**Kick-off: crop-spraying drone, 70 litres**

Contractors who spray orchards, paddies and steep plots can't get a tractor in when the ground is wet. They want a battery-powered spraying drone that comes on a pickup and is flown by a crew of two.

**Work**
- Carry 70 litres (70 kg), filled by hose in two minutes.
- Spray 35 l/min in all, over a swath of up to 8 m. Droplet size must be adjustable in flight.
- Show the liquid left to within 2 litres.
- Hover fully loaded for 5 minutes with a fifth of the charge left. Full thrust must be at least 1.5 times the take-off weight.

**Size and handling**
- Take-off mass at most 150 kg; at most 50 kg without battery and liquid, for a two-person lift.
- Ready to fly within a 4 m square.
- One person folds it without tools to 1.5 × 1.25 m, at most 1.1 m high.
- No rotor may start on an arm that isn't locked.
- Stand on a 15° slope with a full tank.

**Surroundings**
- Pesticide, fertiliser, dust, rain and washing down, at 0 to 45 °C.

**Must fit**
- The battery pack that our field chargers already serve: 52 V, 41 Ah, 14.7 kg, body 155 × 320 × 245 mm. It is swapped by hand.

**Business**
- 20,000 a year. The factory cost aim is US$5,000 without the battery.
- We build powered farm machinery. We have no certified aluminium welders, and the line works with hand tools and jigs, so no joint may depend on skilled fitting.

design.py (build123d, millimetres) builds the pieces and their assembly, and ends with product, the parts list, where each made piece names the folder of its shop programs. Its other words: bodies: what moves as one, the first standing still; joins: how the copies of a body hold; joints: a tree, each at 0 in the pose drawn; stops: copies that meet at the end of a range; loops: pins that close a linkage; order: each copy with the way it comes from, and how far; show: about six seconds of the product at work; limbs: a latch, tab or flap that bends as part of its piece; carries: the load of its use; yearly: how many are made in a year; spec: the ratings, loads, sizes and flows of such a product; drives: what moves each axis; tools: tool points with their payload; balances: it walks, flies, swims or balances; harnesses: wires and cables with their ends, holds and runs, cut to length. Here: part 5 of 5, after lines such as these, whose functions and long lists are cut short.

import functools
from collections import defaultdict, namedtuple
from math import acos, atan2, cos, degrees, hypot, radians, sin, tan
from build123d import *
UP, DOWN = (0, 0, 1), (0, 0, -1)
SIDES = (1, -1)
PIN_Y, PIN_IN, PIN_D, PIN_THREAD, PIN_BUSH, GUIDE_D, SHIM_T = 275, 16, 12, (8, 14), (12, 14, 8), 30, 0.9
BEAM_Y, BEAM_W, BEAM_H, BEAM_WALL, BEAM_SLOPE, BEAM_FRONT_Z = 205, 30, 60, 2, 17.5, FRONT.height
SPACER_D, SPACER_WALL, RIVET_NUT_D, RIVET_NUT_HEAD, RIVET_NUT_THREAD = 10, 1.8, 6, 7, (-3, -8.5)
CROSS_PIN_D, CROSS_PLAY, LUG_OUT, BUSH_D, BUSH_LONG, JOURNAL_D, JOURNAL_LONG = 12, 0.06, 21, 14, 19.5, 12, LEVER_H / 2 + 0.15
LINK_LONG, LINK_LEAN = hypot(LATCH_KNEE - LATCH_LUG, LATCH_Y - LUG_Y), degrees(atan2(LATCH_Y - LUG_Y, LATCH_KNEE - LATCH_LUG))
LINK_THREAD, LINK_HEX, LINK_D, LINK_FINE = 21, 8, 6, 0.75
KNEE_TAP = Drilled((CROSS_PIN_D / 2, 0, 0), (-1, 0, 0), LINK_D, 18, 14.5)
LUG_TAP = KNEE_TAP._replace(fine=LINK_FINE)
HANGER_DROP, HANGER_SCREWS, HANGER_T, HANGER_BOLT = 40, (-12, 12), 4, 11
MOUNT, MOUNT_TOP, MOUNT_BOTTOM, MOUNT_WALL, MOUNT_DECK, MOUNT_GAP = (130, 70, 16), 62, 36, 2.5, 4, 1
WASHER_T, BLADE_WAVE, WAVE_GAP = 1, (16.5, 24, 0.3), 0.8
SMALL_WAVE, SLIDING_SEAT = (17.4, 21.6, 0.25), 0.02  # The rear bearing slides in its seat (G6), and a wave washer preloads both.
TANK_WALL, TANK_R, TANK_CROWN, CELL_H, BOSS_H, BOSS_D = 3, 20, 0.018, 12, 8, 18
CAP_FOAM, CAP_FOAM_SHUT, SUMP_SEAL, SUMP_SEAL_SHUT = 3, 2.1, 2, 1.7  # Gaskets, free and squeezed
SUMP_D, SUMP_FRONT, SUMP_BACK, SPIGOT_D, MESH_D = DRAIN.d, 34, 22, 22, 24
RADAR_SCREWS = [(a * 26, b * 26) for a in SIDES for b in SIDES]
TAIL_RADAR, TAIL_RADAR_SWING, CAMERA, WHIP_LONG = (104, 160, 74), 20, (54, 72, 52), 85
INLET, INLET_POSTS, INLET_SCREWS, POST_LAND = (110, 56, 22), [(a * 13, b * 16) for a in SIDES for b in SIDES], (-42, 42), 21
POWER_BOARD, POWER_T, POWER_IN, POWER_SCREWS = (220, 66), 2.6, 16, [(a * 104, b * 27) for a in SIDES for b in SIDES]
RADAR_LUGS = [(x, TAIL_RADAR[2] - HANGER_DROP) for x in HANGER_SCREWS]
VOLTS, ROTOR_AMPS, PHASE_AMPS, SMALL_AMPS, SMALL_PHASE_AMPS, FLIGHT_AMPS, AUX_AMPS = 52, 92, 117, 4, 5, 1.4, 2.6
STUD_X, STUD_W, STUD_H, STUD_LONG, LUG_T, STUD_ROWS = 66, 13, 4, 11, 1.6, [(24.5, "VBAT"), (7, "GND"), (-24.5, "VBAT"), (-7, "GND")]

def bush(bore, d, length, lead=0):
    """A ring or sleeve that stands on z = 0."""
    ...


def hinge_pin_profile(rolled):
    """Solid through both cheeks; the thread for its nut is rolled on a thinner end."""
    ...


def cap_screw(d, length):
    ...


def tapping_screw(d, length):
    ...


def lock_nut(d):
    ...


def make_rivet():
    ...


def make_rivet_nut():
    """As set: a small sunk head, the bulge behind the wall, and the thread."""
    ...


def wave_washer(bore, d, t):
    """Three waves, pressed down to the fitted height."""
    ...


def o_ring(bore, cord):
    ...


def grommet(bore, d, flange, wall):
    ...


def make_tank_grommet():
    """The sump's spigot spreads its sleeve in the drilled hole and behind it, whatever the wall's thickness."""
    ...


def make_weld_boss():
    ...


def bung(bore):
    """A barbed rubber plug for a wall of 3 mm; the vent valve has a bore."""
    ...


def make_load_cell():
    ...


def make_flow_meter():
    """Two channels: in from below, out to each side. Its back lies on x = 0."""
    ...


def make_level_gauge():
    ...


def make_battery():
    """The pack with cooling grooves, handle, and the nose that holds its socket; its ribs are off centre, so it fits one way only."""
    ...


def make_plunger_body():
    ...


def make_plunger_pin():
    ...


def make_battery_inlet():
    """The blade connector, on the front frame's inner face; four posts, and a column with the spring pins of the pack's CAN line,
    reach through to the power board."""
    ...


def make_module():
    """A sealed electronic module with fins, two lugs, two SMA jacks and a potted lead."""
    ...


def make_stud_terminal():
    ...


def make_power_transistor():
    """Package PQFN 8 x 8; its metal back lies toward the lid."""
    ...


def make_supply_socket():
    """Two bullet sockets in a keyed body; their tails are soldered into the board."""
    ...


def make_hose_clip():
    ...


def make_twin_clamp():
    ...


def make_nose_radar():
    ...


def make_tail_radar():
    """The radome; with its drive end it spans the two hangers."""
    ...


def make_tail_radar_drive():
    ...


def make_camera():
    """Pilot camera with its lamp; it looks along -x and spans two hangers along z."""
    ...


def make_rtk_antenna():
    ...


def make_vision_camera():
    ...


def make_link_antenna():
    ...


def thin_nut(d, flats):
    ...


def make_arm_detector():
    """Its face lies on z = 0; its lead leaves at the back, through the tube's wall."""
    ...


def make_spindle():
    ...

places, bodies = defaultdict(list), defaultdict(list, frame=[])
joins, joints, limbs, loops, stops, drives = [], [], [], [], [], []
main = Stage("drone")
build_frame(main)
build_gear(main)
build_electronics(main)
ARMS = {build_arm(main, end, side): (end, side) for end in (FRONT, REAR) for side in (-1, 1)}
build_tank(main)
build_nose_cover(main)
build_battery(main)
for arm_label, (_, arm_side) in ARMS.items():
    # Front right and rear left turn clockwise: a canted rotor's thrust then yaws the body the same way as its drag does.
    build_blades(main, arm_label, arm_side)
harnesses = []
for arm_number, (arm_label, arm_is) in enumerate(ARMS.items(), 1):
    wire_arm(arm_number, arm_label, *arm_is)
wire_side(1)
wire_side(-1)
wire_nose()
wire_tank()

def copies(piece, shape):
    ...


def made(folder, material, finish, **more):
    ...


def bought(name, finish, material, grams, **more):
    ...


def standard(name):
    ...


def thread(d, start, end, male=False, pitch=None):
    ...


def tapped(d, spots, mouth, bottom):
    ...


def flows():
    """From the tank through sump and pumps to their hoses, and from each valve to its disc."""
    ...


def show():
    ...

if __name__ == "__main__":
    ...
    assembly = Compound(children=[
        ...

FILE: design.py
        *copies("Hose clip", make_hose_clip()),  # Hose clip
        *copies("Mount grommet", grommet(15.5, 18, 21, MOUNT_DECK)),  # Mount grommet
        *copies("Lead grommet", grommet(4.6, 6, 7.6, 6.5)),  # Lead grommet
        *copies("Tank grommet", make_tank_grommet()),  # Tank grommet
        *copies("Weld boss", make_weld_boss()),  # Weld boss
        *copies("Tank plug", bung(0)),  # Tank plug
        *copies("Vent valve", bung(3)),  # Vent valve
        *copies("Sump strainer", bush(MESH_D - 0.8, MESH_D, SUMP_FRONT + SUMP_BACK - 3 + SUMP_SEAL_SHUT)),  # Sump strainer
        *copies("Pump seal", o_ring(40, 1.5)),  # Pump seal
        *copies("Inlet seal", o_ring(19.5, 2)),  # Inlet seal
        *copies("Spindle", make_spindle()),  # Spindle
        *copies("Thrust washer", bush(3.2, 7, 0.5)),  # Thrust washer
        *copies("Load cell", make_load_cell()),  # Load cell
        *copies("Flow meter", make_flow_meter()),  # Flow meter
        *copies("Level gauge", make_level_gauge()),  # Level gauge
        *copies("Battery", make_battery()),  # Battery
        *copies("Plunger body", make_plunger_body()),  # Plunger body
        *copies("Plunger pin", make_plunger_pin()),  # Plunger pin
        *copies("Battery inlet", make_battery_inlet()),  # Battery inlet
        *copies("Flight module", make_module()),  # Flight module
        *copies("Radio module", make_module()),  # Radio module
        *copies("Nose radar", make_nose_radar()),  # Nose radar
        *copies("Tail radar", make_tail_radar()),  # Tail radar
        *copies("Tail radar drive", make_tail_radar_drive()),  # Tail radar drive
        *copies("Pilot camera", make_camera()),  # Pilot camera
        *copies("RTK antenna", make_rtk_antenna()),  # RTK antenna
        *copies("Vision camera", make_vision_camera()),  # Vision camera
        *copies("Link antenna", make_link_antenna()),  # Link antenna
        *copies("Arm detector", make_arm_detector()),  # Arm detector
        *copies("Twin clamp", make_twin_clamp()),  # Twin clamp
        *copies("Stud terminal", make_stud_terminal()),  # Stud terminal
        *copies("Supply socket", make_supply_socket()),  # Supply socket
        *copies("Power transistor", make_power_transistor()),  # Power transistor
        *copies("Jam nut", thin_nut(LINK_D, 10)),  # Jam nut
        *copies("Hinge bush", bush(PIN_BUSH[0] + 0.02, PIN_BUSH[1] + 0.06, PIN_BUSH[2], 0.3)),  # Hinge bush
        *copies("Wave washer", wave_washer(*BLADE_WAVE)),  # Wave washer
        *copies("Bearing wave washer", wave_washer(*SMALL_WAVE)),  # Bearing wave washer
        *copies("Panel nut", thin_nut(12, 16)),  # Panel nut
        *copies("Shaft washer", bush(8.4, 24, 2)),  # Shaft washer
        *copies("Pin washer", bush(8.4, 24, 2)),  # Pin washer
        *copies("Rivet nut", make_rivet_nut()),  # Rivet nut
        *copies("Beam grommet", grommet(12, 14, 17, BEAM_WALL)),  # Beam grommet
        *copies("Rivet", make_rivet()),  # Rivet
        *copies("Nut M4", lock_nut(4)),  # Nut M4
        *copies("Nut M5", lock_nut(5)),  # Nut M5
        *copies("Nut M6", lock_nut(6)),  # Nut M6
        *copies("Nut M8", lock_nut(8)),  # Nut M8
        *copies("Screw M3x8", cap_screw(3, 8)),  # Screw M3x8
        *copies("Screw M3x10", cap_screw(3, 10)),  # Screw M3x10
        *copies("Screw M3x12", cap_screw(3, 12)),  # Screw M3x12
        *copies("Screw M3x40", cap_screw(3, 40)),  # Screw M3x40
        *copies("Screw M4x8", cap_screw(4, 8)),  # Screw M4x8
        *copies("Screw M4x10", cap_screw(4, 10)),  # Screw M4x10
        *copies("Screw M4x12", cap_screw(4, 12)),  # Screw M4x12
        *copies("Screw M4x30", cap_screw(4, 30)),  # Screw M4x30
        *copies("Screw M4x35", cap_screw(4, 35)),  # Screw M4x35
        *copies("Screw M4x40", cap_screw(4, 40)),  # Screw M4x40
        *copies("Screw M4x60", cap_screw(4, 60)),  # Screw M4x60
        *copies("Screw M5x8", cap_screw(5, 8)),  # Screw M5x8
        *copies("Screw M5x10", cap_screw(5, 10)),  # Screw M5x10
        *copies("Screw M5x14", cap_screw(5, 14)),  # Screw M5x14
        *copies("Screw M5x25", cap_screw(5, 25)),  # Screw M5x25
        *copies("Screw M5x40", cap_screw(5, 40)),  # Screw M5x40
        *copies("Screw M5x45", cap_screw(5, 45)),  # Screw M5x45
        *copies("Screw M6x12", cap_screw(6, 12)),  # Screw M6x12
        *copies("Screw M6x50", cap_screw(6, 50)),  # Screw M6x50
        *copies("Screw M8x16", cap_screw(8, 16)),  # Screw M8x16
        *copies("Screw M8x40", cap_screw(8, 40)),  # Screw M8x40
        *copies("Screw M8x90", cap_screw(8, 90)),  # Screw M8x90
        *copies("Screw 2.2x9.5", tapping_screw(2.2, 9.5)),  # Screw 2.2x9.5
        *copies("Screw 2.9x9.5", tapping_screw(2.9, 9.5)),  # Screw 2.9x9.5
        *copies("Screw 3.5x13", tapping_screw(3.5, 13)),  # Screw 3.5x13
        *copies("Screw 4.2x9.5", tapping_screw(4.2, 9.5)),  # Screw 4.2x9.5
    ])

product = {
    "name": "Crop-spraying quadcopter, 70 litres",
    "yearly": 20000,
    "pieces": {
        "Front frame": made("front_frame", "aluminium A380", "#3a3b40 paint"),
        "Rear frame": made("rear_frame", "aluminium A380", "#3a3b40 paint"),
        "Right side beam": made("right_side_beam", "aluminium 6061-T6", "#3a3b40 paint"),
        "Left side beam": made("left_side_beam", "aluminium 6061-T6", "#3a3b40 paint"),
        "Beam spacer": made("beam_spacer", "aluminium 6061-T6", "aluminium"),
        "Weighing pad": made("weighing_pad", "PA6-GF30", "#1d1e21 plastic"),
        "Tail cover": made("tail_cover", "PC-ABS", "#3a3b40 plastic"),
        "Arm cradle": made("arm_cradle", "PA6-GF30", "#3a3b40 plastic"),
        "Cradle pad": made("cradle_pad", "rubber EPDM", "black rubber"),
        "Battery tray": made("battery_tray", "aluminium 5052-H32", "#3a3b40 paint"),
        "Battery rail": made("battery_rail", "aluminium 6063-T6", "#3a3b40 paint"),
        "Skid": made("skid", "aluminium 6061-T6", "#17191f paint"),
        "Skid shoe": made("skid_shoe", "rubber EPDM", "black rubber"),
        "Front right socket": made("front_right_socket", "aluminium A380", "#3a3b40 paint"),
        "Front left socket": made("front_left_socket", "aluminium A380", "#3a3b40 paint"),
        "Rear right socket": made("rear_right_socket", "aluminium A380", "#3a3b40 paint"),
        "Rear left socket": made("rear_left_socket", "aluminium A380", "#3a3b40 paint"),
        "Right tee shell": made("right_tee_shell", "PA6-GF30", "#1d1e21 plastic"),
        "Left tee shell": made("left_tee_shell", "PA6-GF30", "#1d1e21 plastic"),
        "Front crossbar": made("front_crossbar", "aluminium 6061-T6", "#17191f paint"),
        "Rear crossbar": made("rear_crossbar", "aluminium 6061-T6", "#17191f paint"),
        "Sensor hanger": made("sensor_hanger", "PA6-GF30", "#1d1e21 plastic"),
        "Arm root": made("arm_root", "aluminium A380", "#3a3b40 paint"),
        "Hinge pin": made("hinge_pin", "stainless steel 304", "stainless steel",
                          threads=[thread(PIN_THREAD[0], *[(0, 0, z) for _, z in hinge_pin_profile(True)[:2]], True)]),
        "Hinge shim": made("hinge_shim", "acetal (POM)", "#1d1e21 plastic"),
        "Cable guide": made("cable_guide", "acetal (POM)", "#1d1e21 plastic"),
        "Stop bush": made("stop_bush", "stainless steel 303", "stainless steel"),
        "Latch lever": made("latch_lever", "aluminium A380", "#3a3b40 paint"),
        "Lever catch": made("lever_catch", "PA6", "#26282d plastic"),
        "Latch link": made("latch_link", "stainless steel 303", "stainless steel", threads=[thread(LINK_D, (0, 0, s * (LINK_LONG + CROSS_PIN_D) / 2),
                (0, 0, s * (LINK_LONG / 2 - 12)), True, LINK_FINE * (s < 0)) for s in SIDES]),
        "Lever cross pin": made("lever_cross_pin", "stainless steel 420", "stainless steel",
                                threads=[thread(LINK_D, KNEE_TAP.at, (-CROSS_PIN_D / 2, 0, 0))]),
        "Root cross pin": made("root_cross_pin", "stainless steel 420", "stainless steel",
                               threads=[thread(LINK_D, LUG_TAP.at, (-CROSS_PIN_D / 2, 0, 0), pitch=LINK_FINE)]),
        "Front right arm": made("front_right_arm", "aluminium 6061-T6", "#303136 paint"),
        "Front left arm": made("front_left_arm", "aluminium 6061-T6", "#303136 paint"),
        "Rear right arm": made("rear_right_arm", "aluminium 6061-T6", "#303136 paint"),
        "Rear left arm": made("rear_left_arm", "aluminium 6061-T6", "#303136 paint"),
        "Motor mount": made("motor_mount", "aluminium A380", "#3a3b40 paint"),
        "Mount cap": made("mount_cap", "aluminium A380", "#3a3b40 paint"),
        "Motor base": made("motor_base", "aluminium A380", "#1d1e21 paint"),
        "Motor bell": made("motor_bell", "aluminium A380", "#55565b paint"),
        "Yoke ring": made("yoke_ring", "mild steel S235", "#d8d8d8 paint"),
        "Motor shaft": made("motor_shaft", "alloy steel 42CrMo4", "steel"),
        "Blade clamp": made("blade_clamp", "aluminium 6061-T6", "#3a3b40 paint"),
        "CCW blade": made("ccw_blade", "PA6-GF30", "#26282d plastic"),
        "CW blade": made("cw_blade", "PA6-GF30", "#26282d plastic"),
        "CCW blade core": made("ccw_blade_core", "PA6-GF30", "#26282d plastic"),
        "CW blade core": made("cw_blade_core", "PA6-GF30", "#26282d plastic"),
        "Blade sleeve": made("blade_sleeve", "stainless steel 303", "stainless steel"),
        "Blade washer": made("blade_washer", "acetal (POM)", "white plastic"),
        "Controller case": made("controller_case", "PA6-GF30 V0", "#3a3b40 plastic"),
        "Controller gasket": made("controller_gasket", "foam", "black rubber"),
        "Phase grommet": made("phase_grommet", "rubber EPDM", "black rubber"),
        "Thermal pad": made("thermal_pad", "silicone", "grey rubber"),
        "Controller lid": made("controller_lid", "aluminium A380", "#c8c9cc paint"),
        "Controller board": made("controller_board", "FR4", "black plastic"),
        "Atomizer can": made("motor_can", "aluminium A380", "#7a625e paint"),
        "Pump can": made("motor_can", "aluminium A380", "#1d1e21 paint"),
        "End shield": made("end_shield", "aluminium A380", "#3a3b40 paint"),
        "Small shaft": made("small_shaft", "stainless steel 304", "stainless steel"),
        "Atomizer stalk": made("atomizer_stalk", "PA6-GF30", "#45464b plastic"),
        "Atomizer shroud": made("atomizer_shroud", "PA6-GF30", "#55565b plastic"),
        "Atomizer disc": made("atomizer_disc", "acetal (POM)", "#3a3b40 plastic"),
        "Feed tube": made("feed_tube", "stainless steel 316", "stainless steel"),
        "Tank": made("tank", "HDPE", "#f1f2f0 plastic"),
        "Tank foot": made("tank_foot", "HDPE", "#f1f2f0 plastic"),
        "Tank cap": made("tank_cap", "PP", "#a9aaae plastic"),
        "Cap gasket": made("cap_gasket", "foam", "black rubber"),
        "Filler strainer": made("filler_strainer", "PP", "white plastic"),
        "Sump": made("sump", "PP-GF30", "#1d1e21 plastic"),
        "Sump cap": made("sump_cap", "PP", "#1d1e21 plastic"),
        "Sump gasket": made("sump_gasket", "rubber FKM", "black rubber"),
        "Pump cup": made("pump_cup", "PP-GF30", "#1d1e21 plastic"),
        "Pump volute": made("pump_volute", "PP-GF30", "#1d1e21 plastic"),
        "Impeller": made("impeller", "PPS-GF40", "#1d1e21 plastic"),
        "Magnet carrier": made("magnet_carrier", "PA6-GF30", "#1d1e21 plastic"),
        "Pump bracket": made("pump_bracket", "aluminium 5052-H32", "#1d1e21 paint"),
        "Nose cover": made("nose_cover", "PC-ABS", "#b2b3b6 plastic"),
        "Nose shell": made("nose_shell", "PC-ABS", "#4b4c53 plastic"),
        "Radar collar": made("radar_collar", "PC-ABS", "#45464b plastic"),
        "Stud boot": made("stud_boot", "rubber EPDM", "black rubber"),
        "Post boot": made("post_boot", "rubber EPDM", "black rubber"),
        "Power board": made("power_board", "FR4", "black plastic"),
        "Signal board": made("signal_board", "FR4", "black plastic"),
        "Spray board": made("spray_board", "FR4", "black plastic"),
        "Stator": bought("frameless brushless motor 155 x 16, 36 slots, 42 poles, 65 rpm/V, 52 V", "copper", "steel", 980),
        "Magnet ring": bought("frameless brushless motor 155 x 16, 36 slots, 42 poles, 65 rpm/V, 52 V", "steel", "steel", 300),
        "Small stator": bought("frameless brushless motor 46 x 18, 12 slots, 4 poles, 52 V", "copper", "steel", 130),
        "Small rotor magnet": bought("frameless brushless motor 46 x 18, 12 slots, 4 poles, 52 V", "steel", "steel", 45),
        "Driving magnet": bought("magnetic disc coupling 30 x 10 x 4, 6 poles, sealed NdFeB on back iron", "steel", "steel", 19),
        "Driven magnet": bought("magnetic disc coupling 30 x 10 x 4, 6 poles, sealed NdFeB on back iron", "steel", "steel", 19),
        "Bearing 6004 outer": {"bought": "BEARING 6004"},
        "Bearing 6004 inner": {"bought": "BEARING 6004"},
        "Bearing 608 outer": {"bought": "BEARING 608"},
        "Bearing 608 inner": {"bought": "BEARING 608"},
        "Drip valve": bought("anti-drip solenoid valve 12 V, 6 mm bore, hose union and 8 mm push-in collet", "#1d1e21 plastic", "PP", 60),
        "Hose barb": bought("spin-weld hose barb 10 mm with union nut", "#1d1e21 plastic", "PP", 3),
        "Hose tee": bought("barbed hose tee 8-10-8 mm with union nuts and foot", "#1d1e21 plastic", "PP", 9),
        "Hose clip": bought("P-clip 10 mm", "#1d1e21 plastic", "PA6", 1),
        "Mount grommet": bought("rubber cable bushing 15.5 x 18", "black rubber", "rubber EPDM", 1),
        "Lead grommet": bought("rubber cable bushing 4.6 x 6", "black rubber", "rubber EPDM", 0.2),
        "Tank grommet": bought("top-hat tank grommet 22 x 28, for walls of 2 to 8 mm", "black rubber", "rubber FKM", 9),
        "Weld boss": bought("spin-weld tank boss with M5 insert", "#f1f2f0 plastic", "HDPE", 3, threads=[thread(5, (0, 0, BOSS_H), (0, 0, 1))]),
        "Tank plug": bought("rubber blanking plug 12 mm", "black rubber", "rubber FKM", 2),
        "Vent valve": bought("tank vent valve 12 mm", "black rubber", "rubber FKM", 2),
        "Sump strainer": bought("strainer mesh cartridge 24 x 55, 50 mesh", "stainless steel", "stainless steel 316", 6),
        "Pump seal": {"bought": "ORING 40x1.5", "material": "rubber FKM"},
        "Inlet seal": {"bought": "ORING 19.5x2", "material": "rubber FKM"},
        "Spindle": {"bought": "ISO2338 3x16", "material": "stainless steel 316"},
        "Thrust washer": bought("ceramic thrust washer 3.2 x 7 x 0.5", "white plastic", "ceramic", 0.1),
        "Load cell": bought("sealed pancake load cell 100 kg, tension and compression", "#3a3b40 paint", "aluminium", 40,
                            threads=tapped(5, [(0, 0)], CELL_H, 2)),
        "Flow meter": bought("two-channel electromagnetic flow meter 12 V with hose unions", "#1d1e21 plastic", "PP", 170),
        "Level gauge": bought("capacitive level sensor 12 V", "#f1f2f0 plastic", "PP", 12),
        "Battery": bought("lithium battery pack 14S 52 V 41 Ah with BMS on CAN, fuse, thermistor and power switch", "#4b4c53 plastic", "PC", 14700),
        "Plunger body": bought("spring index plunger M12 x 1 with rest position, 6 mm pin, 8 mm stroke", "stainless steel", "stainless steel 303", 18,
                               threads=[thread(12, (0, 0, -10), (0, 0, 0), True, 1)]),
        "Plunger pin": bought("spring index plunger M12 x 1 with rest position, 6 mm pin, 8 mm stroke", "#1d1e21 plastic", "stainless steel 303", 12),
        "Battery inlet": bought("blade battery connector 60 V 500 A, 800 A for 10 s, with CAN contacts", "#1d1e21 plastic", "PBT-GF30 V0", 220,
                                threads=tapped(6, INLET_POSTS, POWER_IN, 3) + tapped(5, [(x, 0) for x in INLET_SCREWS], 0, -12)),
        "Flight module": bought("flight controller module with IMU, compass, barometer and RTK receiver, 12 V", "#55565b paint", "aluminium", 90),
        "Radio module": bought("radio link module 12 V", "#55565b paint", "aluminium", 80),
        "Nose radar": bought("rotating phased-array radar 12 V", "#b2b3b6 plastic", "PC", 560, threads=tapped(4, RADAR_SCREWS, 0, 9)),
        "Tail radar": bought("terrain radar 12 V", "#a4a5a9 plastic", "PC", 260, threads=tapped(4, RADAR_LUGS, TAIL_RADAR[1] / 2, TAIL_RADAR[1] / 2 - 9)),
        "Tail radar drive": bought("terrain radar 12 V", "#26282d plastic", "PC", 220, threads=tapped(4, RADAR_LUGS, -TAIL_RADAR[1] / 2,
                9 - TAIL_RADAR[1] / 2)),
        "Pilot camera": bought("pilot camera with LED lamp 12 V", "#26282d plastic", "PC", 150, threads=[t for s in SIDES
                for t in tapped(4, [(x, 0) for x in HANGER_SCREWS], s * CAMERA[1] / 2, s * (CAMERA[1] / 2 - 9))]),
        "RTK antenna": bought("RTK satellite antenna", "#b2b3b6 plastic", "PC", 45, threads=[thread(12, (0, 0, -10), (0, 0, 0), True, 1)]),
        "Vision camera": bought("fisheye vision camera", "#1d1e21 plastic", "PC", 15, threads=[thread(12, (0, 0, -10), (0, 0, 0), True, 1)]),
        "Link antenna": bought("2.4 GHz whip antenna", "#1d1e21 plastic", "PC", 15, threads=[thread(8, (0, 0, -7), (0, 0, 0), True)]),
        "Arm detector": bought("potted inductive proximity switch 10 x 9, 12 V, 2 mm on aluminium", "#1d1e21 plastic", "PBT-GF30", 3),
        "Twin clamp": bought("hinged twin cable clamp 2 x 14", "#1d1e21 plastic", "PA6", 6),
        "Stud terminal": bought("press-fit power terminal with M6 stud, 240 A", "brass", "brass", 8,
                                threads=[thread(6, (0, 0, STUD_H + STUD_LONG), (0, 0, STUD_H), True)]),
        "Supply socket": bought("keyed two-pole 7 mm bullet socket for boards, 100 V, 150 A, 300 A peak", "#1d1e21 plastic", "brass", 9),
        "Power transistor": bought("MOSFET FDMT800100DC, 100 V, cooled on both faces", "black plastic", "copper", 0.25),
        "Jam nut": standard("ISO4035 M6"),
        "Hinge bush": bought("wrapped plain bush 12 x 14 x 8, PTFE on bronze, ISO 3547", "bronze", "bronze", 2.6),
        "Wave washer": bought("wave spring washer 16.5 x 24 x 0.3, 3 waves, free height 1.5", "stainless steel", "stainless spring steel 301", 0.6),
        "Bearing wave washer": bought("wave spring washer 17.4 x 21.6 x 0.25, 3 waves, free height 1.5", "stainless steel", "stainless spring steel 301", 0.3),
        "Panel nut": bought("panel nut M12 x 1", "steel", "stainless steel 304", 2, threads=[thread(12, (0, 0, 0), (0, 0, 3), pitch=1)]),
        "Shaft washer": bought("large washer ISO 7093 M8", "stainless steel", "stainless steel 304", 6),
        "Pin washer": bought("large washer ISO 7093 M8", "stainless steel", "stainless steel 304", 6),
        "Rivet nut": bought("knurled blind rivet nut M4, small sunk head", "stainless steel", "stainless steel 304", 1, set=True,
                            threads=tapped(4, [(0, 0)], *RIVET_NUT_THREAD)),
        "Beam grommet": bought("rubber cable bushing 12 x 14", "black rubber", "rubber EPDM", 0.5),
        "Rivet": {"bought": "RIVET 4x6"},
        "Nut M4": standard("ISO10511 M4"),
        "Nut M5": standard("ISO7040 M5"),
        "Nut M6": standard("ISO7040 M6"),
        "Nut M8": standard("ISO7040 M8"),
        "Screw M3x8": standard("ISO4762 M3x8"),
        "Screw M3x10": standard("ISO4762 M3x10"),
        "Screw M3x12": standard("ISO4762 M3x12"),
        "Screw M3x40": standard("ISO4762 M3x40"),
        "Screw M4x8": standard("ISO4762 M4x8"),
        "Screw M4x10": standard("ISO4762 M4x10"),
        "Screw M4x12": standard("ISO4762 M4x12"),
        "Screw M4x30": standard("ISO4762 M4x30"),
        "Screw M4x35": standard("ISO4762 M4x35"),
        "Screw M4x40": standard("ISO4762 M4x40"),
        "Screw M4x60": standard("ISO4762 M4x60"),
        "Screw M5x8": standard("ISO4762 M5x8"),
        "Screw M5x10": standard("ISO4762 M5x10"),
        "Screw M5x14": standard("ISO4762 M5x14"),
        "Screw M5x25": standard("ISO4762 M5x25"),
        "Screw M5x40": standard("ISO4762 M5x40"),
        "Screw M5x45": standard("ISO4762 M5x45"),
        "Screw M6x12": standard("ISO4762 M6x12"),
        "Screw M6x50": standard("ISO4762 M6x50"),
        "Screw M8x16": standard("ISO4762 M8x16"),
        "Screw M8x40": standard("ISO4762 M8x40"),
        "Screw M8x90": standard("ISO4762 M8x90"),
        "Screw 2.2x9.5": standard("TAPPING 2.2x9.5"),
        "Screw 2.9x9.5": standard("TAPPING 2.9x9.5"),
        "Screw 3.5x13": standard("TAPPING 3.5x13"),
        "Screw 4.2x9.5": standard("TAPPING 4.2x9.5"),
    },
    "bodies": bodies, "joins": joins, "joints": joints, "limbs": limbs, "loops": loops, "stops": stops, "drives": drives,
    "harnesses": harnesses,
    "order": main.steps,
    "balances": True,
    "tools": [{"on": "Tank-1", "at": [60, 0, 560], "payload_kg": 70}],
    "carries": [{"on": ["Tank-1"], "newtons": 690}],
    "show": show(),
    "spec": {"grams": 56000, "size": [None, None, 960], "volts": VOLTS, "watts": 16700, "flows": flows(),
             "loads": [{"on": f"Motor mount-{k}", "newtons": 320, "way": UP} for k in range(1, 5)]},
}
